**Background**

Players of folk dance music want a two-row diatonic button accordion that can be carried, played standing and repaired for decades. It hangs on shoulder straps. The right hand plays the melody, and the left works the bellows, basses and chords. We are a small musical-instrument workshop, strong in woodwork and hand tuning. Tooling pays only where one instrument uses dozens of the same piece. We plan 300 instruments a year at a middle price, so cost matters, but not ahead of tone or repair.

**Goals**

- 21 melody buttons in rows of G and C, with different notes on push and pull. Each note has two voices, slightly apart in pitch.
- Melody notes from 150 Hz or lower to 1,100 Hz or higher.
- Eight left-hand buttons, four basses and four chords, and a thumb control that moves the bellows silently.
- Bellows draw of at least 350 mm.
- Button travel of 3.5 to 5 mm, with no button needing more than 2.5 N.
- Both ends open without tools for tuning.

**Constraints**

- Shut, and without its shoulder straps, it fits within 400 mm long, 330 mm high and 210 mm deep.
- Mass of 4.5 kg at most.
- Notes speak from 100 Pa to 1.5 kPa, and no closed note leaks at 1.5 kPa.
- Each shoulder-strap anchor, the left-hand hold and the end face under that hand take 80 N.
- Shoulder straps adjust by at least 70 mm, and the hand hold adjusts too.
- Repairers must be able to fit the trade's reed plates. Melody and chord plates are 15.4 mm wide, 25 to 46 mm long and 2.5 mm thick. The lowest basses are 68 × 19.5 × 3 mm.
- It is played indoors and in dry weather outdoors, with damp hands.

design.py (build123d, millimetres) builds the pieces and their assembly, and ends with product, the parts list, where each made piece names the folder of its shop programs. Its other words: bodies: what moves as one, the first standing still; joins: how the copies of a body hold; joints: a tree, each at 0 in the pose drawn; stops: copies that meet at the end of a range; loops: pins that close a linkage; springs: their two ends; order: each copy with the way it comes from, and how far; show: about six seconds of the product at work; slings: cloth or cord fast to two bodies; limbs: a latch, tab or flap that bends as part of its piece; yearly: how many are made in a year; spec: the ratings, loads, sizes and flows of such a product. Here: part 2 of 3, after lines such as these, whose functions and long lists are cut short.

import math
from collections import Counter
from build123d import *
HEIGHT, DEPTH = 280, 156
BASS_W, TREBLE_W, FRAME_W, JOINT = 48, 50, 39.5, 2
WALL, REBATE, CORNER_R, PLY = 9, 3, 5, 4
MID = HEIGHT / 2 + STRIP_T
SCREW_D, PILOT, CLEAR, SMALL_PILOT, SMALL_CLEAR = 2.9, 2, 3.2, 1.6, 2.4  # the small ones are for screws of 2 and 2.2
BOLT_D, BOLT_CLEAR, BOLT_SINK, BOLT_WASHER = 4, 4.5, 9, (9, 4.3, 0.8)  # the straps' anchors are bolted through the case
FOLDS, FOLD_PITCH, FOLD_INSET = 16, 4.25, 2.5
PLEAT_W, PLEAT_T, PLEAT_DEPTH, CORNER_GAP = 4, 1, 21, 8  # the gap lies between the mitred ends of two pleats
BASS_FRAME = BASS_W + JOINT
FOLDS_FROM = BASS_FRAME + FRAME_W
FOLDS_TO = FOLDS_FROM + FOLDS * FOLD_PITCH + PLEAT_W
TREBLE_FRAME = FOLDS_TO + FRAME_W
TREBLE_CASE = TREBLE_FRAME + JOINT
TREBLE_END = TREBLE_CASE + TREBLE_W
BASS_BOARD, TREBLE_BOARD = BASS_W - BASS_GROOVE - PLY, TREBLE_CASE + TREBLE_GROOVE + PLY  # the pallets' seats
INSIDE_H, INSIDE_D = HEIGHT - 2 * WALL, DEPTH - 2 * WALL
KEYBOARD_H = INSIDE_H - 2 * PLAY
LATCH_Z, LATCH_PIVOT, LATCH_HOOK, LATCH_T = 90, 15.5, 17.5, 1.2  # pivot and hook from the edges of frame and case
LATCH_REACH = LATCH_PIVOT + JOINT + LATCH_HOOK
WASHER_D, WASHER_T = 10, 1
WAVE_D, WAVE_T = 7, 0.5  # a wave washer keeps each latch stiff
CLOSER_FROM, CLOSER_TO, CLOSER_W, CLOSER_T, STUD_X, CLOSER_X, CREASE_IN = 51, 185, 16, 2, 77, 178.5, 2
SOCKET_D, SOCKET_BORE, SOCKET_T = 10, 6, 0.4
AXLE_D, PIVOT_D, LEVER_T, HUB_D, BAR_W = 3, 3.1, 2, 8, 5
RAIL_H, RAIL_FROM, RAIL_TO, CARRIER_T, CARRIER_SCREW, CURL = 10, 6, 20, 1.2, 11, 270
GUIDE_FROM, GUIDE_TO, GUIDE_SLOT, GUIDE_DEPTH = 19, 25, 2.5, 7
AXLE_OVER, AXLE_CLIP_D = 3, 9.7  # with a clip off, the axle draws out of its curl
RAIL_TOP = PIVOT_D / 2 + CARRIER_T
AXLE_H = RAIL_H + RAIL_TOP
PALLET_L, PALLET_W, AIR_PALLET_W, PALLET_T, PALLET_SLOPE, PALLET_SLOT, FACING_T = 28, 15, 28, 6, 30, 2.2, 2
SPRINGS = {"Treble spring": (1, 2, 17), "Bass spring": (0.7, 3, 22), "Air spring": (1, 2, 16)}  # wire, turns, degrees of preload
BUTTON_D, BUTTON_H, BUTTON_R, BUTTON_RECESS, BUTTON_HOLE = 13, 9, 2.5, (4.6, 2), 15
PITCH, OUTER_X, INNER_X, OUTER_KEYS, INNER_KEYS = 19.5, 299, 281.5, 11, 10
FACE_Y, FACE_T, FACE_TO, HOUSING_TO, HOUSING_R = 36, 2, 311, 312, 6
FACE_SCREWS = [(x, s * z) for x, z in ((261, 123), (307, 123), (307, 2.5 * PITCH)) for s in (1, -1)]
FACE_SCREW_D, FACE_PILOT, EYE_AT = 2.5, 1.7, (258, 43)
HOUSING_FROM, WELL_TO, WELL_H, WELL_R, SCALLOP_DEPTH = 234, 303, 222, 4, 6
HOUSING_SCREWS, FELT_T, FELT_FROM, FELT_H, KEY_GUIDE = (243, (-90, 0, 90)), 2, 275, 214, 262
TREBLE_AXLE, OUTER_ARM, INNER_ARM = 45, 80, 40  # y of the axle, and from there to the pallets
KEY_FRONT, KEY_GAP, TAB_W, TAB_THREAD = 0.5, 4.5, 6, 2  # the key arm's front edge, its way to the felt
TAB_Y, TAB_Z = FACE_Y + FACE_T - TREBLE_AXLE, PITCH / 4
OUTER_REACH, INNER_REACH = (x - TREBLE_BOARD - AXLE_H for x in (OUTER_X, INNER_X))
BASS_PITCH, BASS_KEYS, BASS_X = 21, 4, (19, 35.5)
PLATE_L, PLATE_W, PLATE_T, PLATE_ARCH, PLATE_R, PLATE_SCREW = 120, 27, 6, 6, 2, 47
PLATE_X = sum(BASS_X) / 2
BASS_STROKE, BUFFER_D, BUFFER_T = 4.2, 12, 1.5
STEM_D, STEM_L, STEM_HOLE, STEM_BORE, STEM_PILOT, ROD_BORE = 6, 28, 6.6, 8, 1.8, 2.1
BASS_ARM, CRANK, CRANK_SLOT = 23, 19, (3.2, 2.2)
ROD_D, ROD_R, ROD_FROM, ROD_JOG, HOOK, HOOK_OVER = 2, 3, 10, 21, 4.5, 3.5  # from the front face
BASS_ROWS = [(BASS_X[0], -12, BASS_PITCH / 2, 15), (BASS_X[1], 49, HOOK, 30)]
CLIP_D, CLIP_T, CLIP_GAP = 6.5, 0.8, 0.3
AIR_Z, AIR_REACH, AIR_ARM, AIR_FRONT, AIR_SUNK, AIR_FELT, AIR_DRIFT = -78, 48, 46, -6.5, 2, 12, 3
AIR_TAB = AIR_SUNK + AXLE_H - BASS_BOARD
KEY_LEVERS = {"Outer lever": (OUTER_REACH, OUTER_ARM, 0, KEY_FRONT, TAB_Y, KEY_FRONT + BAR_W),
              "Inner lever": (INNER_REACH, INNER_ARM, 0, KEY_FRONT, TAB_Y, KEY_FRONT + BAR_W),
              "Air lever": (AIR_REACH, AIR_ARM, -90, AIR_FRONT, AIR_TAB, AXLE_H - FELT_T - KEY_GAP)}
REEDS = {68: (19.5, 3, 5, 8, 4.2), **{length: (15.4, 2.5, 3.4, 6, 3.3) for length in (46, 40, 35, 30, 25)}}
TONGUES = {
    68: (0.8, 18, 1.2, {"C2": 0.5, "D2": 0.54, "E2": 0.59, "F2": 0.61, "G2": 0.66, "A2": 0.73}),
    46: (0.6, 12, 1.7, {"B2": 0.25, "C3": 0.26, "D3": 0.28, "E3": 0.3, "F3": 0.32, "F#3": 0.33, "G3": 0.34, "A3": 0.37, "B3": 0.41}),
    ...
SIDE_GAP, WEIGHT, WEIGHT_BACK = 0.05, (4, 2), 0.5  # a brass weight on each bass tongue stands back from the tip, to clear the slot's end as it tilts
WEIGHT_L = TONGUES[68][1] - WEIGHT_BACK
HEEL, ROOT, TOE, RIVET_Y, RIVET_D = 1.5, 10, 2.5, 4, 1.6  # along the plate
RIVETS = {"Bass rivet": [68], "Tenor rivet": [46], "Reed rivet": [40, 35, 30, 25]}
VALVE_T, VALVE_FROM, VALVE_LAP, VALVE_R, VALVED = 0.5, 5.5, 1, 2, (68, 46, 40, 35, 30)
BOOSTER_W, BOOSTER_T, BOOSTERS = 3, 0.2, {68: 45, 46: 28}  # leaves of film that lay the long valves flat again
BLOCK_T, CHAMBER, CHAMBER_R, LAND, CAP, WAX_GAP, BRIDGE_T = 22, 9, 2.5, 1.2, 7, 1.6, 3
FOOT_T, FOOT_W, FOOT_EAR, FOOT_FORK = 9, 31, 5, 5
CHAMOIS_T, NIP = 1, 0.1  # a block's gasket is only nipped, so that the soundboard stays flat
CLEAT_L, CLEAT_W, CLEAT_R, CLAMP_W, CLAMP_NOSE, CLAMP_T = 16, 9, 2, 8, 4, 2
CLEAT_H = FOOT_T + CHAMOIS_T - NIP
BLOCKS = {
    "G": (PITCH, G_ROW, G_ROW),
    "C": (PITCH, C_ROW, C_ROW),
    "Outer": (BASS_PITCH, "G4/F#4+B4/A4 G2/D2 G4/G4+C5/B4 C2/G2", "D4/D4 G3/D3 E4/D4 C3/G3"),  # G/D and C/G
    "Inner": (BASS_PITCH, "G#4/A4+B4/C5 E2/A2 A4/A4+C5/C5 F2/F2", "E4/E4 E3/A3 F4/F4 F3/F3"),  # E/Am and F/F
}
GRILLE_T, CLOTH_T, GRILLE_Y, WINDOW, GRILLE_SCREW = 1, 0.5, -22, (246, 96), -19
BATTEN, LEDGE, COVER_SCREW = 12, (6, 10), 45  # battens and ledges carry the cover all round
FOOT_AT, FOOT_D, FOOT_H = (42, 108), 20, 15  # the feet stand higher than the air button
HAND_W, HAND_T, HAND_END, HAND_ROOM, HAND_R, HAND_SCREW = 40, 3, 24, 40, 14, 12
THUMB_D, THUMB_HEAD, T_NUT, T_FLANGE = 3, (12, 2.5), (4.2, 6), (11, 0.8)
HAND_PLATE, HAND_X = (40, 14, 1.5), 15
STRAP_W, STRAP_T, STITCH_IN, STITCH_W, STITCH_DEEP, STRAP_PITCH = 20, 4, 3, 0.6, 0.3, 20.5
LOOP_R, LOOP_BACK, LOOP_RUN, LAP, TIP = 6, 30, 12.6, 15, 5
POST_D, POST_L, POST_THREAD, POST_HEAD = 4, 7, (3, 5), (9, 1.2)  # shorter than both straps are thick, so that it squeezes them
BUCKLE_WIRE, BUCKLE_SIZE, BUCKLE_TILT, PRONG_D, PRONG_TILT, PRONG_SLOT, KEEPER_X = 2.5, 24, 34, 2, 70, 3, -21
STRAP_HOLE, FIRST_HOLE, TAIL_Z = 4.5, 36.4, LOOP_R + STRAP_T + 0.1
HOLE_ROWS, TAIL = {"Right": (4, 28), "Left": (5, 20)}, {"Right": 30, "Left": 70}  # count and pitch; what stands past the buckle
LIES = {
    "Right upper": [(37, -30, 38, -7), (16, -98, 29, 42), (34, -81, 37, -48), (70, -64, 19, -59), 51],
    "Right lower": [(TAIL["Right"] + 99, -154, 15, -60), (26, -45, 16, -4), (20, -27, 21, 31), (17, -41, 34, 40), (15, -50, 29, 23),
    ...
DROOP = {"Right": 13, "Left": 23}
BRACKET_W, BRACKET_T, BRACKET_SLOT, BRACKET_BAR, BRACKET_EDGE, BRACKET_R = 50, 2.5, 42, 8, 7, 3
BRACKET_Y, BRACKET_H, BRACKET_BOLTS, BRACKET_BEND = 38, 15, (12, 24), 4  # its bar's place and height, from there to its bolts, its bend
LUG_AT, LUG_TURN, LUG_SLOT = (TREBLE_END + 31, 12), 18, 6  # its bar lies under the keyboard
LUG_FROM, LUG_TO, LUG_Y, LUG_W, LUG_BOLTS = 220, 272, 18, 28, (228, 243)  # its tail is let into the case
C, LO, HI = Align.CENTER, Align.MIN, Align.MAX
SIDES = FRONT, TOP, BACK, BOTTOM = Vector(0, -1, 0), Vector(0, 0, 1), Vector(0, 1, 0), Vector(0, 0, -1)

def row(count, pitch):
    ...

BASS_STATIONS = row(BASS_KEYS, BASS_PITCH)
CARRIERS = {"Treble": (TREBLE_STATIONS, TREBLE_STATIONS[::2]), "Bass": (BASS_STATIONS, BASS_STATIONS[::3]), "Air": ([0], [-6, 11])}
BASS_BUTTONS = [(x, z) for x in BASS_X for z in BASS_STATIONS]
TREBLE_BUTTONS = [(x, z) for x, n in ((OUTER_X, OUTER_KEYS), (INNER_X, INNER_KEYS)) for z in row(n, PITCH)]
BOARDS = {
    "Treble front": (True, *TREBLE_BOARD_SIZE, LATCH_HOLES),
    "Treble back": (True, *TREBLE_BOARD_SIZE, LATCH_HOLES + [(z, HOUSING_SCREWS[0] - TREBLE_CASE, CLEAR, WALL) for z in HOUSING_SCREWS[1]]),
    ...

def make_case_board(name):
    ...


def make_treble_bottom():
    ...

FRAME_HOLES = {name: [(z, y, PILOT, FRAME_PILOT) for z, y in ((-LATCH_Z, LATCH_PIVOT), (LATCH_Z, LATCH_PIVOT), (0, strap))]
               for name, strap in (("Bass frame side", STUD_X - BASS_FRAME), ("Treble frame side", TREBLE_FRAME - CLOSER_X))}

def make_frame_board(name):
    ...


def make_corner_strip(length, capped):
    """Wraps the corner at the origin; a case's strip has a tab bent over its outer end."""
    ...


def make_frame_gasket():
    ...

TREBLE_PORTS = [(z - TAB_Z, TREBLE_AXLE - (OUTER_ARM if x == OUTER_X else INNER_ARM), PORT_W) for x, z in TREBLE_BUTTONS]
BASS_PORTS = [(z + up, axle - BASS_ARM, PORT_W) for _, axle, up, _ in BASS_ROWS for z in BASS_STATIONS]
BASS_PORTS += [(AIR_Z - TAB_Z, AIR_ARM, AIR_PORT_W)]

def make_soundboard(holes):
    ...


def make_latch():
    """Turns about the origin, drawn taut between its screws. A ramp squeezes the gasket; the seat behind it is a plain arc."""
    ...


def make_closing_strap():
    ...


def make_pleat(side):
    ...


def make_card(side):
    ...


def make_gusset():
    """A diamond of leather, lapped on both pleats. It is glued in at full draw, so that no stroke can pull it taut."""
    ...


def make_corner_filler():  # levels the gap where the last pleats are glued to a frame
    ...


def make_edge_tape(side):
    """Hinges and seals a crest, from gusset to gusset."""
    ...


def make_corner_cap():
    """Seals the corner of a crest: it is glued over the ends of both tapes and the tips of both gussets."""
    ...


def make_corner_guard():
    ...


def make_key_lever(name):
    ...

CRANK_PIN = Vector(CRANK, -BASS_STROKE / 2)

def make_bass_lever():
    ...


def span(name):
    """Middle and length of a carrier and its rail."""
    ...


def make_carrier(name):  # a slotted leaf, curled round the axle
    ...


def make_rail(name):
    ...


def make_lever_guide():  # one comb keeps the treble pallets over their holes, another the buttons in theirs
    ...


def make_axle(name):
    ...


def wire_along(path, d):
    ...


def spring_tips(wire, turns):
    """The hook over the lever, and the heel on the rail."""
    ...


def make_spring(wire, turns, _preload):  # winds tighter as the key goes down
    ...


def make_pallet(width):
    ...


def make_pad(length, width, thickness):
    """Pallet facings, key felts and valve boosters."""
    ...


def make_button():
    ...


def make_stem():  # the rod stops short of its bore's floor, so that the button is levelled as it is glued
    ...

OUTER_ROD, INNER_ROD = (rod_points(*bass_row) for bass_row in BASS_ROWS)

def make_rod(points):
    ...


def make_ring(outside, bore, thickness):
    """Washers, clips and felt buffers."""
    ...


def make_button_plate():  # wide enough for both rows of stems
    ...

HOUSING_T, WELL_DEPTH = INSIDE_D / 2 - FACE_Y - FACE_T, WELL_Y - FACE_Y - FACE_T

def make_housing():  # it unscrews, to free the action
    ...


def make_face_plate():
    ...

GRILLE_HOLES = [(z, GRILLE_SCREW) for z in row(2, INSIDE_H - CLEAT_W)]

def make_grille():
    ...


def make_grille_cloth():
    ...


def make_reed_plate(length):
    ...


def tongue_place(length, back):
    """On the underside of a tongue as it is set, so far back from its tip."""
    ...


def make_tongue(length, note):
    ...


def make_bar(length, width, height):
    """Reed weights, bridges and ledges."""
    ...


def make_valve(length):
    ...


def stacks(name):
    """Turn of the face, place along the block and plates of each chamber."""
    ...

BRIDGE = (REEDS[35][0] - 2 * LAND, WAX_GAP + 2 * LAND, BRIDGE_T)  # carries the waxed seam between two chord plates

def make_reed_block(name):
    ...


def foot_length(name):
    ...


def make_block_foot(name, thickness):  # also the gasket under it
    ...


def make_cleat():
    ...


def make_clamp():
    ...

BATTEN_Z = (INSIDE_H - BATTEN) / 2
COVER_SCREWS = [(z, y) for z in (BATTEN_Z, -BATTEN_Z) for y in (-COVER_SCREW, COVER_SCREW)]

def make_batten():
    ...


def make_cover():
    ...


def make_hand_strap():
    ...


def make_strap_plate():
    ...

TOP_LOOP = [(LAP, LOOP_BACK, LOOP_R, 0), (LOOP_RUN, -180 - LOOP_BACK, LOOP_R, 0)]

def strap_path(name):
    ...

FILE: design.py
def lay(path):
    """For each run and each bend, the place and slope of its sections."""
    place, before, stretches = Location(), 0, []
    for run, angle, radius, slant in path:
        slope, count = math.tan(math.radians(slant)), 3 + abs(angle) // 20
        stretches.append([(place * Pos(run * i / 4, 0), before + (slope - before) * i / 4) for i in range(5)])
        if angle:
            roller, drift = Rot(0, 0, slant) * Pos(0, 0, math.copysign(radius, angle)), -math.radians(abs(angle)) * radius * slope
            turns = [Pos(0, drift * i / count) * Rot(0, -angle * i / count, 0) for i in range(count + 1)]
            stretches.append([(place * Pos(run, 0) * roller * turn * roller.inverse(), slope) for turn in turns])
        place, before = stretches[-1][-1]
    return stretches


def path_end(path):
    return lay(path)[-1][-1][0]

def strap_section(place, slope):
    """With a groove for the stitches along each edge."""
    edge, seam, top = STRAP_W / 2, STRAP_W / 2 - STITCH_IN, STRAP_T / 2
    half = [(edge, -top), (edge, top), (seam + STITCH_W / 2, top), (seam, top - STITCH_DEEP), (seam - STITCH_W / 2, top)]
    return place * Wire.make_polygon([(-y * slope, y, z) for y, z in half + [(-y, z) for y, z in half[::-1]]])


def cut_length(path):
    return sum(run + math.radians(abs(angle)) * radius / math.cos(math.radians(slant)) for run, angle, radius, slant in path)


def spot(name, x):
    """The place on a strap that lies x from its start, in one of its runs."""
    path = strap_path(name)
    before = max((path[:i] for i in range(len(path)) if cut_length(path[:i]) <= x), key=len)
    return path_end([*before, (x - cut_length(before), 0, 0, 0)])


def strap_holes(name):
    """From a strap's start: the row for the prong, if any, then the two for its screw rivet, the one in the lap last."""
    back = 2 * LOOP_R * math.sin(math.radians(LOOP_BACK)) + LOOP_RUN * math.cos(math.radians(LOOP_BACK)) + LAP / 2
    rivet, (count, pitch) = [cut_length(TOP_LOOP) + back, LAP / 2], HOLE_ROWS[name.split()[0]]
    return rivet if "upper" in name else [FIRST_HOLE + i * pitch for i in range(count)] + [cut_length(strap_path(name)) - x for x in rivet]


def fold_start(name):
    """Where an upper part starts to fold round its buckle."""
    return lay(strap_path(name))[-4][0][0]


def make_shoulder_strap(name):
    stretches = [[strap_section(*section) for section in stretch] for stretch in lay(strap_path(name))]
    skin = [face for stretch in stretches for face in Shell.make_loft(stretch).faces()]
    with BuildPart() as strap:
        add(Solid(Shell([Face(stretches[0][0]), *skin, Face(stretches[-1][-1])])))
        with Locations(*[spot(name, x) for x in strap_holes(name)]):
            Cylinder(STRAP_HOLE / 2, 1.5 * STRAP_T, mode=Mode.SUBTRACT)
        if "upper" in name:
            with BuildSketch(Plane(fold_start(name) * Plane.YZ.location)):
                Rectangle(PRONG_SLOT, 1.5 * STRAP_T)
            revolve(axis=Axis((0, 0, -LOOP_R), (0, 1, 0)).located(fold_start(name)), revolution_arc=90, mode=Mode.SUBTRACT)
        else:
            with GridLocations(0, STRAP_W, 1, 2):
                Box(TIP * math.sqrt(2), TIP * math.sqrt(2), 2 * STRAP_T, rotation=(0, 0, 45), mode=Mode.SUBTRACT)
    return strap.part


BRACKET_L = BRACKET_BOLTS[-1] + BRACKET_EDGE


def make_bracket():
    """Stands on z = 0, with its bar over the origin."""
    with BuildPart() as bracket:
        with BuildLine(Plane.YZ) as path:
            FilletPolyline((BRACKET_L, BRACKET_T / 2), (0, BRACKET_T / 2), (0, BRACKET_H + BRACKET_BAR / 2), radius=BRACKET_BEND + BRACKET_T / 2)
        with BuildSketch(Plane.XZ.offset(-BRACKET_L)):
            Rectangle(BRACKET_W, BRACKET_T, align=(C, LO))
        sweep(path=path.line)
        fillet(bracket.edges().filter_by(Axis.Y).group_by(Axis.Z)[-1] + bracket.edges().filter_by(Axis.Z).group_by(Axis.Y)[-1], BRACKET_R)
        Box(BRACKET_SLOT, 2 * BRACKET_EDGE, BRACKET_H - BRACKET_BAR / 2, align=(C, C, LO), mode=Mode.SUBTRACT)
        with Locations(*[(0, y, BRACKET_T) for y in BRACKET_BOLTS]):
            Hole(BOLT_CLEAR / 2)
    return bracket.part


def make_lug():
    with BuildPart() as lug:
        with BuildSketch():
            with Locations((LUG_FROM, LUG_Y)):
                RectangleRounded(LUG_TO - LUG_FROM, LUG_W, BRACKET_R, align=(LO, C))
            with Locations(Pos(LUG_AT) * Rot(0, 0, LUG_TURN) * Pos(0, (BRACKET_BAR + LUG_SLOT) / 2)):
                RectangleRounded(BRACKET_W, LUG_SLOT + 2 * BRACKET_BAR, BRACKET_R)
                RectangleRounded(BRACKET_SLOT, LUG_SLOT, 1, mode=Mode.SUBTRACT)
            with Locations(*[(x, LUG_Y) for x in LUG_BOLTS]):
                Circle(BOLT_CLEAR / 2, mode=Mode.SUBTRACT)
        extrude(amount=BRACKET_T)
    return lug.part


# ---- Bought parts ----

def wire_loop(length, width, d):
    with BuildSketch(mode=Mode.PRIVATE) as outline:
        RectangleRounded(length, width, 0.6 * d)
    return wire_along(outline.wire(), d)


def make_buckle():
    """Its heel bar is the Y axis; the prong rises through both straps and lies on the front bar."""
    tip = (Rot(0, -BUCKLE_TILT, 0) * Pos(BUCKLE_SIZE, 0)).position + (0, 0, BUCKLE_WIRE / 2 + PRONG_D / 4)
    with BuildPart() as buckle:
        add(Rot(0, -BUCKLE_TILT, 0) * Pos(BUCKLE_SIZE / 2, 0) * wire_loop(BUCKLE_SIZE, BUCKLE_SIZE, BUCKLE_WIRE))
        with BuildLine() as prong:
            FilletPolyline((0, 0, 0), (tip.Z / math.tan(math.radians(PRONG_TILT)), 0, tip.Z), tip + (1, 0, 0), radius=PRONG_D)
        add(wire_along(prong.wire(), PRONG_D))
    return buckle.part


def make_pan_screw(d, length):
    head, high = 0.95 * d, 0.83 * d
    with BuildPart() as screw:
        with BuildSketch(Plane.XZ):
            Polygon((0, -length), (0.1 * d, -length), (d / 2, 0.8 * d - length), (d / 2, 0), (head, 0), (head, 0.58 * high), (0.65 * head, high), (0, high), align=None)
        revolve()
        with Locations((0, 0, high)):
            Box(0.27 * d, 2 * head, 0.4 * high, align=(C, C, HI), mode=Mode.SUBTRACT)
    return screw.part


def make_machine_screw(d, length):
    with BuildPart() as screw:
        with BuildSketch(Plane.XZ):
            Polygon((0, -length), (d / 2, -length), (d / 2, 0), (d, 0), (d, 0.36 * d), (0.6 * d, 0.8 * d), (0, 0.8 * d), align=None)
        revolve()
    return screw.part


def make_wood_screw(d, length):
    with BuildPart() as screw:
        with BuildSketch(Plane.XZ):
            Polygon((0, -length), (0.1, -length), (d / 2, 1.2 * d - length), (d / 2, -d / 2), (d, 0), (0, 0), align=None)
        revolve()
    return screw.part


def make_bolt(length, sunk):
    """Countersunk, or with a button head."""
    r = BOLT_D / 2
    head = [(r, r - BOLT_SINK / 2), (BOLT_SINK / 2, 0), (0, 0)] if sunk else [(r, 0), (3.8, 0), (3.45, 0.9), (1.55, 2.2), (0, 2.2)]
    with BuildPart() as bolt:
        with BuildSketch(Plane.XZ):
            Polygon((0, -length), (r, -length), *head, align=None)
        revolve()
    return bolt.part


def make_lock_nut():
    with BuildPart() as nut:
        with BuildSketch():
            RegularPolygon(3.5, 6, major_radius=False)
        extrude(amount=3.2)
        Cylinder(3.1, 5, align=(C, C, LO))
        Hole(BOLT_D / 2)
    return nut.part


def make_headed(head, shank, bore=None):
    """Thumb screws, T-nuts and the halves of a screw rivet; each size is a diameter and a length."""
    with BuildPart() as part:
        Cylinder(head[0] / 2, head[1], align=(C, C, LO))
        Cylinder(shank[0] / 2, shank[1], align=(C, C, HI))
        if bore:
            with Locations((0, 0, -shank[1])):
                Cylinder(bore[0] / 2, bore[1], align=(C, C, LO), mode=Mode.SUBTRACT)
    return part.part


def make_rivet(d, grip):
    with BuildPart() as rivet:
        with BuildSketch(Plane.XZ):
            with BuildLine():
                Polyline((0.875 * d, 0), (d / 2, 0), (d / 2, -grip), (0.875 * d, -grip))
                RadiusArc((0.875 * d, -grip), (0, -grip - 0.6 * d), 0.94 * d)
                Line((0, -grip - 0.6 * d), (0, 0.6 * d))
                RadiusArc((0, 0.6 * d), (0.875 * d, 0), 0.94 * d)
            make_face()
        revolve()
    return rivet.part


def make_stud():
    rim, neck, high = SOCKET_BORE / 2 - 0.1, SOCKET_BORE / 2 - 0.6, CLOSER_T + SOCKET_T
    with BuildPart() as stud:
        with BuildSketch(Plane.XZ):
            Polygon((0, -8), (0.3, -8), (SCREW_D / 2, -6), (SCREW_D / 2, 0), (rim, 0), (rim, 0.4), (neck, 0.8), (rim, high - 0.8), (neck, high), (0, high), align=None)
        revolve()
    return stud.part


def make_snap_socket():
    with BuildPart() as socket:
        Cylinder(SOCKET_BORE / 2 + SOCKET_T, CLOSER_T, align=(C, C, LO))
        with Locations((0, 0, SOCKET_T / 2), (0, 0, CLOSER_T + SOCKET_T / 2)):
            Cylinder(SOCKET_D / 2, SOCKET_T)
        Hole(SOCKET_BORE / 2)
    return socket.part


def make_screw_eye():
    with BuildPart() as eye:
        with Locations((0, 0, 5)):
            Torus(3.5, 0.7, rotation=(90, 0, 0))
        with Locations((0, 0, 1.5)):
            Cylinder(1, 9.5, align=(C, C, HI))
    return eye.part

def make_rubber_foot():
    with BuildPart() as foot:
        Cone(0.42 * FOOT_D, FOOT_D / 2, FOOT_H, align=(C, C, HI))
    return foot.part


# ---- Places ----

def at(x, y=0, z=0):
    return Pos(x, y, MID + z)


def side(x, way, out, inset=0):
    """On a side of the instrument or, if out is the sum of two sides, on their corner: Y along way, Z outward."""
    origin = (x, out.Y * (DEPTH / 2 - inset), MID + out.Z * (HEIGHT / 2 - inset))
    return Plane(origin, x_dir=Vector(way, 0, 0).cross(out), z_dir=out).location


def corners(x, way):
    pairs = [(out, out + Vector(way, 0, 0).cross(out)) for out in SIDES]
    return [Plane(side(x, way, both).position, x_dir=out, z_dir=(way, 0, 0)).location for out, both in pairs]


def across(x, way):
    """Across the instrument: Y to the rear, Z along way."""
    return at(x) * Rot(0, 90 * way, 0)


CORNERS = [a + b for a, b in zip(SIDES, SIDES[1:] + SIDES[:1])]
PLEATS = [FOLDS_TO - PLEAT_W / 2 - i * FOLD_PITCH for i in range(FOLDS + 1)]
CRESTS = [x - FOLD_PITCH / 2 for x in PLEATS[:-1]]
ON_PLEAT = Pos(0, PLEAT_W / 2) * Rot(90, 0, 0)
FRAMES = [(TREBLE_FRAME, -1), (BASS_FRAME, 1)]
LATCHES = [side(x, way, out) * Pos(z, LATCH_PIVOT) for x, way in FRAMES for out in (FRONT, BACK) for z in (-LATCH_Z, LATCH_Z)]
LATCH_SEATS = LATCHES + [place * Pos(0, -LATCH_REACH) for place in LATCHES]
LATCH_PIVOTS = [place * Pos(0, 0, WASHER_T + LATCH_T / 2) * Rot(0, 180 * (place.x_axis.direction.Z < 0), -90) for place in LATCHES]
CLOSERS = [side(CLOSER_X, 1, out) * Rot(0, 0, 90) for out in (FRONT, BACK)]
STUDS = [place * Pos(STUD_X - CLOSER_X, 0) for place in CLOSERS]

TREBLE_ACTION = at(TREBLE_BOARD + AXLE_H, TREBLE_AXLE, -TAB_Z)
BASS_ACTIONS = [at(BASS_BOARD - AXLE_H, y, z) * Rot(0, 180, 0) for _, y, z, _ in BASS_ROWS]
AIR_ACTION = at(BASS_BOARD - AXLE_H, 0, AIR_Z - TAB_Z) * Rot(0, 0, 180)
ACTIONS = [(TREBLE_ACTION, "Treble"), *[(action, "Bass") for action in BASS_ACTIONS], (AIR_ACTION, "Air")]
ON_RAIL = Pos(-RAIL_TOP, 0) * Rot(0, 90, 0)
AXLE_ENDS = [action * Pos(0, 0, span(name)[0]) * Rot(turn, 0, 0) * Pos(0, 0, span(name)[1] / 2 + CLIP_GAP) for action, name in ACTIONS for turn in (0, 180)]
# each key: its place on the axle, the reach of its button, the arm of its pallet
TREBLE_KEYS = [(TREBLE_ACTION * Pos(0, 0, z), *((OUTER_REACH, OUTER_ARM) if x == OUTER_X else (INNER_REACH, INNER_ARM))) for x, z in TREBLE_BUTTONS]
CRANKS = [(action * Pos(0, 0, -z), CRANK, BASS_ARM) for action in BASS_ACTIONS for z in BASS_STATIONS]
AIR_KEY, AIR_LEVER = (AIR_ACTION, AIR_REACH, AIR_ARM), AIR_ACTION * Rot(0, 0, 90)
SEATS = [place * Pos(-AXLE_H, -arm) * Rot(0, 90, 90) for place, _, arm in [*TREBLE_KEYS, *CRANKS, AIR_KEY]]
STEM_TOPS = [at(x, -DEPTH / 2 - PLATE_T - BASS_STROKE - BUFFER_T, z) * Rot(90, 0, 0) for x, z in BASS_BUTTONS]
TABS = [place * Pos(reach, TAB_Y, TAB_Z) * Rot(90, 0, 0) for place, reach, _ in TREBLE_KEYS] + [AIR_LEVER * Pos(AIR_REACH, AIR_TAB, TAB_Z) * Rot(90, 0, 0)]
BUTTONS = [*TABS[:-1], *STEM_TOPS, TABS[-1]]
KEYBOARD = Plane(at(0, FACE_Y + FACE_T).position, x_dir=BOTTOM, z_dir=FRONT).location
BUTTON_PLATE = side(PLATE_X, -1, FRONT, -PLATE_T)
GRILLE, COVER = across(TREBLE_END, 1), across(0, -1)
HAND_PLATES = [side(HAND_X, 1, TOP, -HAND_T), COVER * Pos(-BATTEN_Z, 0, HAND_T) * Rot(0, 0, 90)]

BRACKET, LUG = at(TREBLE_CASE + TREBLE_W / 2, BRACKET_Y, HEIGHT / 2), at(0, 0, -INSIDE_H / 2 - BRACKET_T)
BRACKET_UNDER = [BRACKET * Pos(0, y, -WALL) * Rot(180, 0, 0) for y in BRACKET_BOLTS]
UPPERS = {name: BRACKET * Pos(x, 0, BRACKET_H) * Rot(0, 0, 90) * Rot(0, DROOP[name], 0) * Pos(0, 0, LOOP_R) * path_end(TOP_LOOP).inverse()
          for name, x in zip(("Left", "Right"), row(2, STRAP_PITCH))}
BUCKLES = {name: place * fold_start(f"{name} upper") * Pos(0, 0, -LOOP_R) for name, place in UPPERS.items()}
LOWERS = {name: place * Pos(-TAIL[name], 0, TAIL_Z) for name, place in BUCKLES.items()}
# each screw rivet's post, on the lap, with Z away from the strap under it
POSTS = [place * spot(f"{name} {part}", strap_holes(f"{name} {part}")[-1]) * Rot(turn, 0, 0) * Pos(0, 0, (POST_L - STRAP_T) / 2)
         for part, places, turn in (("upper", UPPERS, 0), ("lower", LOWERS, 180)) for name, place in places.items()]

BLOCK_AT = {name: Plane(at(board + way * (PLY + CLEAT_H), y, z).position, x_dir=TOP, z_dir=(0, way, 0)).location for name, board, way, y, z in (
    ("G", TREBLE_BOARD, -1, TREBLE_AXLE - OUTER_ARM, -TAB_Z), ("C", TREBLE_BOARD, -1, TREBLE_AXLE - INNER_ARM, -TAB_Z),
    *[(name, BASS_BOARD, 1, axle - BASS_ARM, up) for name, (_, axle, up, _) in zip(("Outer", "Inner"), BASS_ROWS)])}
BASS_BLOCKS = ("Outer", "Inner")  # one shape, with different reeds
FOOT_AT_BLOCK = {name: place * Rot(90, 0, 0) for name, place in BLOCK_AT.items()}
CLAMPS = [place * Rot(-90, 0, turn) * Pos(0, -(foot_length(name) + CLEAT_W) / 2) for name, place in BLOCK_AT.items() for turn in (90, -90)]
BRIDGES = [BLOCK_AT[name] * Pos(x, start - WAX_GAP / 2, BLOCK_T / 2) for name in BLOCKS for _, x, plates in stacks(name) for start, _, _ in plates[1:]]
# each reed plate: its length, notes, block, face and place
PLATES = [(length, notes, name, (turn, k), BLOCK_AT[name] * Pos(x, start) * Rot(0, turn, 0) * Pos(0, 0, (BLOCK_T + REEDS[length][1]) / 2))
          for name in BLOCKS for turn, x, plates in stacks(name) for k, (start, length, notes) in enumerate(plates)]


def reed_plates(length):
    return put([place for n, *_, place in PLATES if n == length], make_reed_plate(length))


def on_reeds(lengths, way=1, note=None):
    """Places on both faces of each such plate, at the tongue's slot or at the other. The outer tongue sounds on push."""
    return [place * Rot(0, turn, 0) * Pos(way * REEDS[n][4], 0, REEDS[n][1] / 2)
            for n, notes, *_, place in PLATES if n in lengths for turn, own in zip((0, 180), notes) if note in (None, own)]


def tongues(length, note):
    return put(on_reeds([length], note=note), make_tongue(length, note))


def rivets(name):
    plate, strip = REEDS[RIVETS[name][0]][1], TONGUES[RIVETS[name][0]][0]
    return put([place * Pos(0, RIVET_Y, strip) for place in on_reeds(RIVETS[name])], make_rivet(RIVET_D, plate + strip))


def boosters(length):
    over = Pos(0, VALVE_FROM + BOOSTERS[length] / 2, VALVE_T)
    return put([place * over for place in on_reeds([length], -1)], make_pad(BOOSTER_W, BOOSTERS[length], BOOSTER_T))


def put(places, piece):
    return [place * piece for place in places]


if __name__ == "__main__":
    screw, middle_screw, long_screw = (make_pan_screw(SCREW_D, length) for length in (9.5, 13, 19))
    small_screw = make_pan_screw(2.2, 13)
    assembly = Compound(children=[
        side(TREBLE_CASE, 1, FRONT) * make_case_board("Treble front"),  # Treble front-1
        side(TREBLE_CASE, 1, TOP) * make_case_board("Treble top"),  # Treble top-1
        side(TREBLE_CASE, 1, BACK) * make_case_board("Treble back"),  # Treble back-1
        side(TREBLE_CASE, 1, BOTTOM) * make_treble_bottom(),  # Treble bottom-1
        side(BASS_W, -1, FRONT) * make_case_board("Bass front"),  # Bass front-1
        side(BASS_W, -1, TOP) * make_case_board("Bass top"),  # Bass top-1
        side(BASS_W, -1, BACK) * make_case_board("Bass back"),  # Bass back-1
        side(BASS_W, -1, BOTTOM) * make_case_board("Bass bottom"),  # Bass bottom-1
        across(TREBLE_BOARD, -1) * make_soundboard(TREBLE_PORTS),  # Treble soundboard-1
        across(BASS_BOARD + PLY, -1) * make_soundboard(BASS_PORTS),  # Bass soundboard-1
        *put([side(*FRAMES[0], out) for out in (FRONT, BACK)], make_frame_board("Treble frame side")),  # Treble frame side
        *put([side(*FRAMES[1], out) for out in (FRONT, BACK)], make_frame_board("Bass frame side")),  # Bass frame side
        *put([side(*frame, out) for frame in FRAMES for out in (TOP, BOTTOM)], make_frame_board("Frame end")),  # Frame end
        *put([across(x, -way) for x, way in FRAMES], make_frame_gasket()),  # Frame gasket
        *put(corners(TREBLE_CASE, 1), make_corner_strip(TREBLE_W, True)),  # Treble corner
        *put(corners(BASS_W, -1), make_corner_strip(BASS_W, True)),  # Bass corner
        *put(corners(*FRAMES[0]) + corners(*FRAMES[1]), make_corner_strip(FRAME_W, False)),  # Frame corner
        *put([side(x, 1, out, FOLD_INSET) for x in PLEATS for out in (FRONT, BACK)], make_pleat(HEIGHT)),  # Long pleat
        *put([side(x, 1, out, FOLD_INSET) for x in PLEATS for out in (TOP, BOTTOM)], make_pleat(DEPTH)),  # Short pleat
        *put([side(x, way, out, FOLD_INSET) * ON_PLEAT for x in PLEATS for way in (1, -1) for out in (FRONT, BACK)], make_card(HEIGHT)),  # Long card
        *put([side(x, way, out, FOLD_INSET) * ON_PLEAT for x in PLEATS for way in (1, -1) for out in (TOP, BOTTOM)], make_card(DEPTH)),  # Short card
        *put([side(x, 1, out, FOLD_INSET) for x in PLEATS for out in CORNERS], make_gusset()),  # Gusset
        *put([side(x, 1, out, FOLD_INSET) for x in CRESTS for out in (FRONT, BACK)], make_edge_tape(HEIGHT)),  # Long tape
        *put([side(x, 1, out, FOLD_INSET) for x in CRESTS for out in (TOP, BOTTOM)], make_edge_tape(DEPTH)),  # Short tape
        *put([side(x, 1, out, FOLD_INSET) for x in CRESTS for out in CORNERS], make_corner_cap()),  # Corner cap
        *put([side(x, way, out, FOLD_INSET) * Rot(90, 0, 0) for x, way in ((FOLDS_TO, 1), (FOLDS_FROM, -1)) for out in CORNERS], make_corner_filler()),  # Corner filler
        *put([side(x, 1, out, FOLD_INSET) for x in CRESTS for out in CORNERS], make_corner_guard()),  # Corner guard
        *put(LATCH_SEATS, make_ring(WASHER_D, CLEAR, WASHER_T)),  # Latch washer
        *put([place * Pos(0, 0, -LATCH_T / 2) for place in LATCH_PIVOTS], make_latch()),  # Latch
        *put([place * Pos(0, 0, WASHER_T + LATCH_T) for place in LATCHES], make_ring(WAVE_D, CLEAR, WAVE_T)),  # Wave washer
        *put([place * Pos(0, 0, WASHER_T + LATCH_T + WAVE_T) for place in LATCH_SEATS], screw),  # Latch screw
        *put(CLOSERS, make_closing_strap()),  # Closing strap
        *put([place * Pos(0, 0, CLOSER_T) for place in CLOSERS], make_ring(WASHER_D, CLEAR, WASHER_T)),  # Strap washer
        *put([place * Pos(0, 0, CLOSER_T + WASHER_T) for place in CLOSERS], screw),  # Strap screw
        *put(STUDS, make_snap_socket()),  # Snap socket
        *put(STUDS, make_stud()),  # Stud
        TREBLE_ACTION * ON_RAIL * make_rail("Treble"),  # Treble rail-1
        *put([TREBLE_ACTION * ON_RAIL, KEYBOARD * Pos(TAB_Z, KEY_GUIDE + GUIDE_TO, RAIL_H - WELL_DEPTH)], make_lever_guide()),  # Lever guide
        TREBLE_ACTION * make_carrier("Treble"),  # Treble carrier-1
        TREBLE_ACTION * make_axle("Treble"),  # Treble axle-1
        *put([action * ON_RAIL for action in BASS_ACTIONS], make_rail("Bass")),  # Bass rail
        *put(BASS_ACTIONS, make_carrier("Bass")),  # Bass carrier
        *put(BASS_ACTIONS, make_axle("Bass")),  # Bass axle
        AIR_ACTION * ON_RAIL * make_rail("Air"),  # Air rail-1
        AIR_ACTION * make_carrier("Air"),  # Air carrier-1
        AIR_ACTION * make_axle("Air"),  # Air axle-1
        *put(AXLE_ENDS, make_ring(AXLE_CLIP_D, AXLE_D, CLIP_T)),  # Axle clip
        *put([action * Pos(-PIVOT_D / 2, CARRIER_SCREW, z) * Rot(0, 90, 0) for action, name in ACTIONS for z in CARRIERS[name][1]], make_pan_screw(2.2, 9.5)),  # Carrier screw
        *put([key[0] for key in TREBLE_KEYS[:OUTER_KEYS]], make_key_lever("Outer lever")),  # Outer lever
        *put([key[0] for key in TREBLE_KEYS[OUTER_KEYS:]], make_key_lever("Inner lever")),  # Inner lever
        *put([key[0] for key in CRANKS], make_bass_lever()),  # Bass lever
        AIR_LEVER * make_key_lever("Air lever"),  # Air lever-1
        AIR_ACTION * Pos(-AXLE_H, AIR_REACH) * Rot(0, 90, 0) * make_pad(AIR_FELT, AIR_FELT, FELT_T),  # Air felt-1
        *put([key[0] for key in TREBLE_KEYS], make_spring(*SPRINGS["Treble spring"])),  # Treble spring
        *put([key[0] for key in CRANKS], make_spring(*SPRINGS["Bass spring"])),  # Bass spring
        AIR_ACTION * make_spring(*SPRINGS["Air spring"]),  # Air spring-1
        *put([seat * Pos(0, 0, FACING_T) for seat in SEATS[:-1]], make_pallet(PALLET_W)),  # Pallet
        *put(SEATS[:-1], make_pad(PALLET_L, PALLET_W, FACING_T)),  # Pallet facing
        SEATS[-1] * Pos(0, 0, FACING_T) * make_pallet(AIR_PALLET_W),  # Air pallet-1
        SEATS[-1] * make_pad(PALLET_L, AIR_PALLET_W, FACING_T),  # Air facing-1
        *put(BUTTONS, make_button()),  # Button
        *put([place * Pos(0, 0, BUTTON_H - BUTTON_RECESS[1]) for place in TABS], make_machine_screw(TAB_THREAD, 10)),  # Button screw
        *put([place * Pos(0, 0, BUTTON_H - BUTTON_RECESS[1]) for place in STEM_TOPS], small_screw),  # Stem screw
        *put(STEM_TOPS, make_stem()),  # Stem
        *put([place * Pos(0, 0, -BUFFER_T) for place in STEM_TOPS], make_ring(BUFFER_D, STEM_D, BUFFER_T)),  # Button felt
        *put([at(x, -DEPTH / 2, z) for x, z in BASS_BUTTONS[:BASS_KEYS]], make_rod(OUTER_ROD)),  # Outer rod
        *put([at(x, -DEPTH / 2, z) for x, z in BASS_BUTTONS[BASS_KEYS:]], make_rod(INNER_ROD)),  # Inner rod

        *put([key[0] * Pos(CRANK_PIN) * Pos(0, 0, -LEVER_T / 2 - CLIP_GAP - CLIP_T) for key in CRANKS], make_ring(CLIP_D, ROD_D, CLIP_T)),  # Rod clip
        BUTTON_PLATE * make_button_plate(),  # Button plate-1
        *put([BUTTON_PLATE * Pos(z, 0) for z in row(2, 2 * PLATE_SCREW)], small_screw),  # Plate screw
        KEYBOARD * make_housing(),  # Keyboard housing-1
        KEYBOARD * Pos(0, (FELT_FROM + WELL_TO) / 2, -WELL_DEPTH) * make_pad(FELT_H, WELL_TO - FELT_FROM, FELT_T),  # Key felt-1
        KEYBOARD * make_face_plate(),  # Face plate-1
        *put([KEYBOARD * Pos(z, x, FACE_T) for x, z in FACE_SCREWS], make_wood_screw(FACE_SCREW_D, 10)),  # Face screw
        *put([side(HOUSING_SCREWS[0], 1, BACK) * Pos(z, 0) for z in HOUSING_SCREWS[1]], long_screw),  # Housing screw
        at(*EYE_AT, KEYBOARD_H / 2) * make_screw_eye(),  # Screw eye-1
        GRILLE * make_grille(),  # Grille-1
        GRILLE * make_grille_cloth(),  # Grille cloth-1
        *put([GRILLE * Pos(z, y, GRILLE_T) for z, y in GRILLE_HOLES], screw),  # Grille screw
        *put(CLAMPS + [GRILLE * Pos(z, y, -CLOTH_T - CLEAT_H) * Rot(0, 0, math.copysign(90, z)) * Rot(0, 180, 0) for z, y in GRILLE_HOLES], make_cleat()),  # Cleat
        *put(CLAMPS, make_clamp()),  # Block clamp
        *put([place * Pos(0, 0, CLAMP_T) for place in CLAMPS], screw),  # Clamp screw
        BLOCK_AT["G"] * make_reed_block("G"),  # G block-1
        BLOCK_AT["C"] * make_reed_block("C"),  # C block-1
        *put([BLOCK_AT[name] for name in BASS_BLOCKS], make_reed_block("Outer")),  # Bass block
        *put(BRIDGES, make_bar(*BRIDGE)),  # Bridge
        FOOT_AT_BLOCK["G"] * make_block_foot("G", FOOT_T),  # G foot-1
        FOOT_AT_BLOCK["C"] * make_block_foot("C", FOOT_T),  # C foot-1
        *put([FOOT_AT_BLOCK[name] for name in BASS_BLOCKS], make_block_foot("Outer", FOOT_T)),  # Bass foot
        FOOT_AT_BLOCK["G"] * Pos(0, 0, FOOT_T) * make_block_foot("G", CHAMOIS_T),  # G gasket-1
        FOOT_AT_BLOCK["C"] * Pos(0, 0, FOOT_T) * make_block_foot("C", CHAMOIS_T),  # C gasket-1
        *put([FOOT_AT_BLOCK[name] * Pos(0, 0, FOOT_T) for name in BASS_BLOCKS], make_block_foot("Outer", CHAMOIS_T)),  # Bass gasket
        *reed_plates(68),  # Reed plate 68
        *reed_plates(46),  # Reed plate 46
        *reed_plates(40),  # Reed plate 40
        *reed_plates(35),  # Reed plate 35
        *reed_plates(30),  # Reed plate 30
        *reed_plates(25),  # Reed plate 25
        *tongues(68, "C2"),  # Tongue 68 C2
        *tongues(68, "D2"),  # Tongue 68 D2
        *tongues(68, "E2"),  # Tongue 68 E2
        *tongues(68, "F2"),  # Tongue 68 F2
        *tongues(68, "G2"),  # Tongue 68 G2
        *tongues(68, "A2"),  # Tongue 68 A2
        *tongues(46, "B2"),  # Tongue 46 B2
        *tongues(46, "C3"),  # Tongue 46 C3
        *tongues(46, "D3"),  # Tongue 46 D3
        *tongues(46, "E3"),  # Tongue 46 E3
        *tongues(46, "F3"),  # Tongue 46 F3
        *tongues(46, "F#3"),  # Tongue 46 F#3
        *tongues(46, "G3"),  # Tongue 46 G3
        *tongues(46, "A3"),  # Tongue 46 A3
        *tongues(46, "B3"),  # Tongue 46 B3
        *tongues(40, "B3"),  # Tongue 40 B3
        *tongues(40, "C4"),  # Tongue 40 C4
        *tongues(40, "D4"),  # Tongue 40 D4
        *tongues(40, "E4"),  # Tongue 40 E4
        *tongues(40, "F4"),  # Tongue 40 F4
        *tongues(35, "F#4"),  # Tongue 35 F#4
        *tongues(35, "G4"),  # Tongue 35 G4
        *tongues(35, "G#4"),  # Tongue 35 G#4
        *tongues(35, "A4"),  # Tongue 35 A4
        *tongues(35, "B4"),  # Tongue 35 B4
        *tongues(35, "C5"),  # Tongue 35 C5
        *tongues(30, "C5"),  # Tongue 30 C5
        *tongues(30, "D5"),  # Tongue 30 D5
        *tongues(30, "E5"),  # Tongue 30 E5
        *tongues(30, "F5"),  # Tongue 30 F5
        *tongues(30, "G5"),  # Tongue 30 G5
        *tongues(25, "F#5"),  # Tongue 25 F#5
        *tongues(25, "A5"),  # Tongue 25 A5
        *tongues(25, "B5"),  # Tongue 25 B5
        *tongues(25, "C6"),  # Tongue 25 C6
        *tongues(25, "D6"),  # Tongue 25 D6
        *tongues(25, "E6"),  # Tongue 25 E6
        *put([place * tongue_place(68, WEIGHT_BACK + WEIGHT_L / 2) * Pos(0, 0, TONGUES[68][0]) * Rot(180, 0, 90) for place in on_reeds([68])], make_bar(WEIGHT_L, *WEIGHT)),  # Reed weight
        *put(on_reeds([68], -1), make_valve(68)),  # Valve 68
        *put(on_reeds([46], -1), make_valve(46)),  # Valve 46
        *put(on_reeds([40], -1), make_valve(40)),  # Valve 40
        *put(on_reeds([35], -1), make_valve(35)),  # Valve 35
        *put(on_reeds([30], -1), make_valve(30)),  # Valve 30
        *boosters(68),  # Booster 68
        *boosters(46),  # Booster 46
        *rivets("Bass rivet"),  # Bass rivet
        *rivets("Tenor rivet"),  # Tenor rivet
        *rivets("Reed rivet"),  # Reed rivet
        *put([COVER * Pos(z, 0, -PLY) * Rot(0, 0, 90) for z in (BATTEN_Z, -BATTEN_Z)], make_batten()),  # Batten
        *put([COVER * Pos(0, y, -PLY) for y in row(2, INSIDE_D - LEDGE[0])], make_bar(INSIDE_H - 2 * BATTEN, *LEDGE)),  # Ledge
        COVER * make_cover(),  # Bass cover-1
        *put([COVER * Pos(z, y) for z, y in COVER_SCREWS], middle_screw),  # Cover screw
        *put([COVER * Pos(z, y) * Rot(180, 0, 0) for z in row(2, 2 * FOOT_AT[1]) for y in row(2, 2 * FOOT_AT[0])], make_rubber_foot()),  # Foot
        at(0) * make_hand_strap(),  # Hand strap-1
        *put(HAND_PLATES, make_strap_plate()),  # Strap plate
        *put([HAND_PLATES[0] * Pos(s * HAND_SCREW, 0, HAND_PLATE[2]) for s in (-1, 1)], middle_screw),  # Top strap screw
        *put([HAND_PLATES[1] * Pos(s * HAND_SCREW, 0, HAND_PLATE[2]) for s in (-1, 1)], make_headed(THUMB_HEAD, (THUMB_D, 20))),  # Thumb screw
        *put([COVER * Pos(-BATTEN_Z, s * HAND_SCREW, -PLY - BATTEN) * Rot(180, 0, 0) for s in (-1, 1)], make_headed(T_FLANGE, T_NUT, (THUMB_D, T_NUT[1] + T_FLANGE[1]))),  # T-nut
        BRACKET * make_bracket(),  # Bracket-1
        *put([BRACKET * Pos(0, y, BRACKET_T) for y in BRACKET_BOLTS], make_bolt(20, False)),  # Bracket screw
        *put(BRACKET_UNDER, make_ring(*BOLT_WASHER)),  # Bracket washer
        LUG * make_lug(),  # Lug-1
        *put([at(x, LUG_Y, -HEIGHT / 2) * Rot(180, 0, 0) for x in LUG_BOLTS], make_bolt(16, True)),  # Lug screw
        *put([place * Pos(0, 0, BOLT_WASHER[2]) for place in BRACKET_UNDER] + [LUG * Pos(x, LUG_Y, BRACKET_T) for x in LUG_BOLTS], make_lock_nut()),  # Lock nut
        UPPERS["Left"] * make_shoulder_strap("Left upper"),  # Left upper strap-1
        UPPERS["Right"] * make_shoulder_strap("Right upper"),  # Right upper strap-1
        LOWERS["Left"] * make_shoulder_strap("Left lower"),  # Left lower strap-1
        LOWERS["Right"] * make_shoulder_strap("Right lower"),  # Right lower strap-1
        *put(POSTS, make_headed(POST_HEAD, (POST_D, POST_L), (POST_THREAD[0], POST_THREAD[1] + 1))),  # Rivet post
        *put([place * Pos(0, 0, -POST_L) * Rot(180, 0, 0) for place in POSTS], make_headed(POST_HEAD, POST_THREAD)),  # Rivet screw
        *put([place * Pos(LOOP_R - (STRAP_T + BUCKLE_WIRE) / 2, 0) for place in BUCKLES.values()], make_buckle()),  # Buckle
        *put([place * Pos(KEEPER_X, 0, LOOP_R) * Rot(0, 90, 0) for place in BUCKLES.values()], wire_loop(2 * (TAIL_Z - LOOP_R) + STRAP_T + PRONG_D, STRAP_W + PRONG_D + 1, PRONG_D)),  # Keeper
    ])


# ---- The product ----

def each(name, count, first=1):
    return [f"{name}-{first + i}" for i in range(count)]


def step(copies, way, travel=30):
    return {"put": [copies] if isinstance(copies, str) else copies, "from": list(way), "travel": travel}


def joined(how, these, those):
    """One join for each of these, to its like among those or to the only one."""
    return [[a, b, how] for a, b in zip(these, [those] * len(these) if isinstance(those, str) else those)]


def point(place, *local):
    return list((place * Pos(*local)).position)


BLACK = "#111113 paint"
MADE = [  # material, finish, pieces
    ("maple", BLACK, [*BOARDS, *FRAME_HOLES, "Frame end", "Keyboard housing", "Button plate"]),
    ("maple", "maple", ["Treble rail", "Bass rail", "Air rail", "Lever guide", "Pallet", "Air pallet", "Cleat", "Batten", "Ledge"]),
    ("spruce", "spruce", ["G block", "C block", "Bass block", "Bridge"]),
    ("plywood", "plywood", ["Treble soundboard", "Bass soundboard", "G foot", "C foot", "Bass foot"]),
    ("plywood", BLACK, ["Bass cover"]),
    ("stainless steel 304", "stainless steel", ["Treble corner", "Bass corner", "Frame corner", "Latch", "Strap plate", "Outer rod", "Inner rod", *[f"{name} axle" for name in CARRIERS]]),
    ("nickel silver", "nickel", ["Corner guard"]),
    ("nickel silver", "#8f8c70 paint", ["Grille"]),
    ("aluminium 5052-H32", "#4c4e48 paint", ["Face plate"]),
    ("aluminium 6061-T6", "aluminium", [f"Reed plate {n}" for n in REEDS]),
    ("mild steel S235", "zinc steel", [*[f"{name} carrier" for name in CARRIERS], *KEY_LEVERS, "Bass lever", "Block clamp"]),
    ("structural steel S355", "#18181a paint", ["Bracket", "Lug"]),
    ("spring steel", "spring steel", [*SPRINGS, *[f"Tongue {n} {note}" for n in TONGUES for note in TONGUES[n][3]]]),
    ("brass C360", "brass", ["Reed weight"]),
    ("PET", "clear", [f"Booster {n}" for n in BOOSTERS]),
    ("ABS", "white plastic", ["Button"]),
    ("ABS", "black plastic", ["Stem"]),
    ("card", "#161618 fabric", ["Long card", "Short card", "Corner filler"]),
    ("fabric", "#161618 fabric", ["Long pleat", "Short pleat", "Long tape", "Short tape"]),  # coated, so that no air passes
    ("fabric", "#3a3018 fabric", ["Grille cloth"]),
    ("leather", "#141416 leather", ["Gusset", "Corner cap", "Closing strap", "Hand strap", *[f"{name} strap" for name in LIES]]),
    ("leather", "#d9c9a8 leather", ["Pallet facing", "Air facing", *[f"Valve {n}" for n in VALVED]]),
    ("felt", "#c08068 felt", ["Key felt", "Air felt", "Button felt"]),
    ("leather", "#d9c9a8 leather", ["G gasket", "C gasket", "Bass gasket"]),
    ("foam", "#c9a090 foam", ["Frame gasket"]),
]
BOUGHT = {
    "TAPPING 2.9x9.5": ["Latch screw", "Strap screw", "Grille screw", "Clamp screw"],
    "TAPPING 2.9x13": ["Cover screw", "Top strap screw"], "TAPPING 2.9x19": ["Housing screw"],
    "ISO7380 M4x20": ["Bracket screw"], "ISO10642 M4x16": ["Lug screw"], "ISO7089 M4": ["Bracket washer"], "ISO10511 M4": ["Lock nut"],
    "ISO7045 M2x10": ["Button screw"],  # with thread lock
    "TAPPING 2.2x13": ["Stem screw", "Plate screw"], "TAPPING 2.2x9.5": ["Carrier screw"], "WOOD 2.5x10": ["Face screw"],
    "RIVET 1.6x3.8": ["Bass rivet"], "RIVET 1.6x3.1": ["Tenor rivet", "Reed rivet"], "FOOT 20x15": ["Foot"], "DIN137 M3": ["Wave washer"],
}
FITTINGS = {"Latch washer": ("washer 3.2 x 10 x 1", 0.6), "Strap washer": ("washer 3.2 x 10 x 1", 0.6),
            "Snap socket": ("ring socket of a 10 mm press stud", 0.6), "Stud": ("screw stud of a 10 mm press stud", 0.8),
            "Rod clip": ("push-on clip for a 2 mm rod", 0.1), "Axle clip": ("push-on clip for a 3 mm rod", 0.2), "Screw eye": ("screw eye 2 x 8", 0.5),
            "Thumb screw": ("knurled thumb screw DIN 653 M3 x 20", 3), "T-nut": ("drive-in T-nut M3 x 6", 0.9),
            "Rivet post": ("post of a screw rivet 4 x 7", 1), "Rivet screw": ("screw of a screw rivet 4 x 7", 0.9),
            "Buckle": ("buckle for a 20 mm strap", 4.5), "Keeper": ("wire keeper for a 20 mm strap", 1.8)}
pieces = {name: {"folder": name.lower().replace(" ", "_").replace("#", "s"), "material": material, "finish": finish} for material, finish, names in MADE for name in names}
pieces |= {name: {"bought": size, "finish": "black rubber" if name == "Foot" else "nickel"} for size, names in BOUGHT.items() for name in names}
pieces |= {name: {"bought": size, "material": "stainless steel 304", "finish": "stainless steel", "grams": grams} for name, (size, grams) in FITTINGS.items()}
pieces["Corner guard"]["flexible"] = True
pieces["Button screw"]["finish"] = pieces["Stem screw"]["finish"] = "blackened steel"
for name, d, pitch in (("Screw eye", 2, 0.9), ("Stud", SCREW_D, 1.1)):
    pieces[name]["threads"] = [{"male": True, "d": d, "pitch": -pitch, "from": [0, 0, 0], "to": [0, 0, -8]}]
for name, male, start, end in (("Thumb screw", True, 0, -20), ("T-nut", False, T_FLANGE[1], -T_NUT[1]), ("Rivet screw", True, 0, -POST_THREAD[1]),
                               ("Rivet post", False, POST_THREAD[1] + 1 - POST_L, -POST_L)):
    pieces[name]["threads"] = [{"male": male, "d": 3, "pitch": 0.5, "from": [0, 0, start], "to": [0, 0, end]}]

OUT, IN = Vector(1, 0, 0), Vector(-1, 0, 0)
CHAIN = ["treble frame", *[f"{kind} {i + 1}" for i in range(FOLDS) for kind in ("pleat", "fold")][1:], "bass frame"]
HINGES = [f"{edge} {i + 1}" for i in range(FOLDS) for edge in ("front", "rear")]
bodies = {name: [] for name in ("treble end", *CHAIN, "bass end")}
joins, joints, stops, loops, springs, slings, limbs = [], [], [], [], [], [], []


def box(boards, strips, way, soundboard=()):
    """Glues four boards round their soundboard, and a strip round each corner."""
    front, top, back, bottom = boards
    joins.extend([a, b, "glue"] for a in (front, back) for b in (top, bottom))
    joins.extend([a, b, "glue"] for a in soundboard for b in boards)
    joins.extend([strip, front if BACK.dot(out + way.cross(out)) < 0 else back, "glue"] for strip, out in zip(strips, SIDES))
    return [step(front, BACK), *[step(board, BACK, DEPTH) for board in soundboard], step(top, TOP), step(bottom, BOTTOM), step(back, BACK),
            *[step(strip, out + way.cross(out)) for strip, out in zip(strips, SIDES)]]


def number(*names):
    """The next copy of each."""
    return [f"{name}-{numbers.update([name]) or numbers[name]}" for name in names]


def reed_unit(length, notes):
    """A plate, and for its two faces the tongues, weights, rivets, valves and boosters that it has."""
    [plate], blades = number(f"Reed plate {length}"), number(*[f"Tongue {length} {note}" for note in notes])
    weights, pins = number(*["Reed weight"] * 2 * (length == 68)), number(*[name for name in RIVETS if length in RIVETS[name]] * 2)
    valves, leaves = number(*[f"Valve {length}"] * 2 * (length in VALVED)), number(*[f"Booster {length}"] * 2 * (length in BOOSTERS))
    joins.extend(joined("solder", weights, blades))
    joins.extend(joined("glue", valves, plate) + joined("glue", leaves, valves))  # at the heel only: the rest lifts in the air stream
    return plate, blades, weights, pins, valves, leaves


numbers = Counter()

UNITS = [(name, face, reed_unit(length, notes)) for length, notes, name, face, _ in PLATES]


def reed_block(name, kind, way):
    """Tongues are centred, riveted and tuned, and valves stuck on, before the plates go on their block."""
    block, foot, gasket = number(f"{kind} block", f"{kind} foot", f"{kind} gasket")
    bridges = number(*["Bridge" for _, _, plates in stacks(name) for _ in plates[1:]])
    joins.extend([[foot, block, "glue"], [gasket, foot, "glue"], *joined("glue", bridges, block)])
    steps = [step(block, way), step(foot, -way), step(gasket, -way), *[step(bridge, BACK) for bridge in bridges]]
    for face in sorted({face for on, face, _ in UNITS if on == name}):
        units, out = [unit for *where, unit in UNITS if where == [name, face]], (FRONT if face[0] else BACK) * way.X
        joins.extend([seat, unit[0], "glue"] for unit in units for seat in ([block] if face[1] else [block, foot]))  # a bead of wax all round
        layers = [(copies, out * (1 - 2 * turn)) for k in range(1, 6) for turn in (0, 1) if (copies := [unit[k][turn] for unit in units if unit[k]])]
        steps += [{"group": f"{name} reeds {face}", "steps": [step([unit[0] for unit in units], out), *[step(*layer, 6) for layer in layers]]}, step(f"@{name} reeds {face}", out)]
    return [{"group": f"{name} reed block", "steps": steps}, step(f"@{name} reed block", way, 90)]


def action(kind, board, keys, way, pallet_side=FRONT):
    """The axle is threaded through carrier, levers and springs; the pallets lie on their seats while the levers are glued into them."""
    levers, coils, pallets, facings = (list(column) for column in zip(*keys))
    rail, carrier, axle, *clips = number(f"{kind} rail", f"{kind} carrier", f"{kind} axle", "Axle clip", "Axle clip")
    screws, name, up = number(*["Carrier screw"] * len(CARRIERS[kind][1])), f"action of {axle}", BOTTOM if kind == "Bass" else TOP
    joins.extend([[rail, board, "glue"], *joined("glue", pallets, levers), *joined("glue", facings, pallets), *joined("clamp", clips, axle)])
    return [step(rail, way, 50), {"group": f"{name} pallets", "steps": [step(pallets, way), step(facings, -way)]}, step(f"@{name} pallets", way, 50),
            {"group": name, "steps": [step(carrier, way), step(levers, pallet_side), step(coils, way), step(axle, TOP, HEIGHT), step(clips[0], up), step(clips[1], -up)]},
            step(f"@{name}", way, 50), step(screws, way, 50)]


def key(name, on, parts, place, angle, spring):
    """A lever on its axle, with the spring that shuts its pallet."""
    bodies[name] = list(parts)
    joints.append({"name": name, "type": "hinge", "on": on, "moves": name, "at": point(place, 0, 0, 0), "axis": list(Plane(place).z_dir), "range": [0, angle]})
    hook, heel = spring_tips(*SPRINGS[spring.split("-")[0]][:2])
    springs.append({"copy": spring, "from": [on, point(place, heel)], "to": [name, point(place, hook)]})


# Treble keys and the air key stop on their felts, bass buttons on their plate
KEYS = len(TREBLE_KEYS)
LEVERS = each("Outer lever", OUTER_KEYS) + each("Inner lever", INNER_KEYS) + each("Bass lever", len(CRANKS)) + ["Air lever-1"]
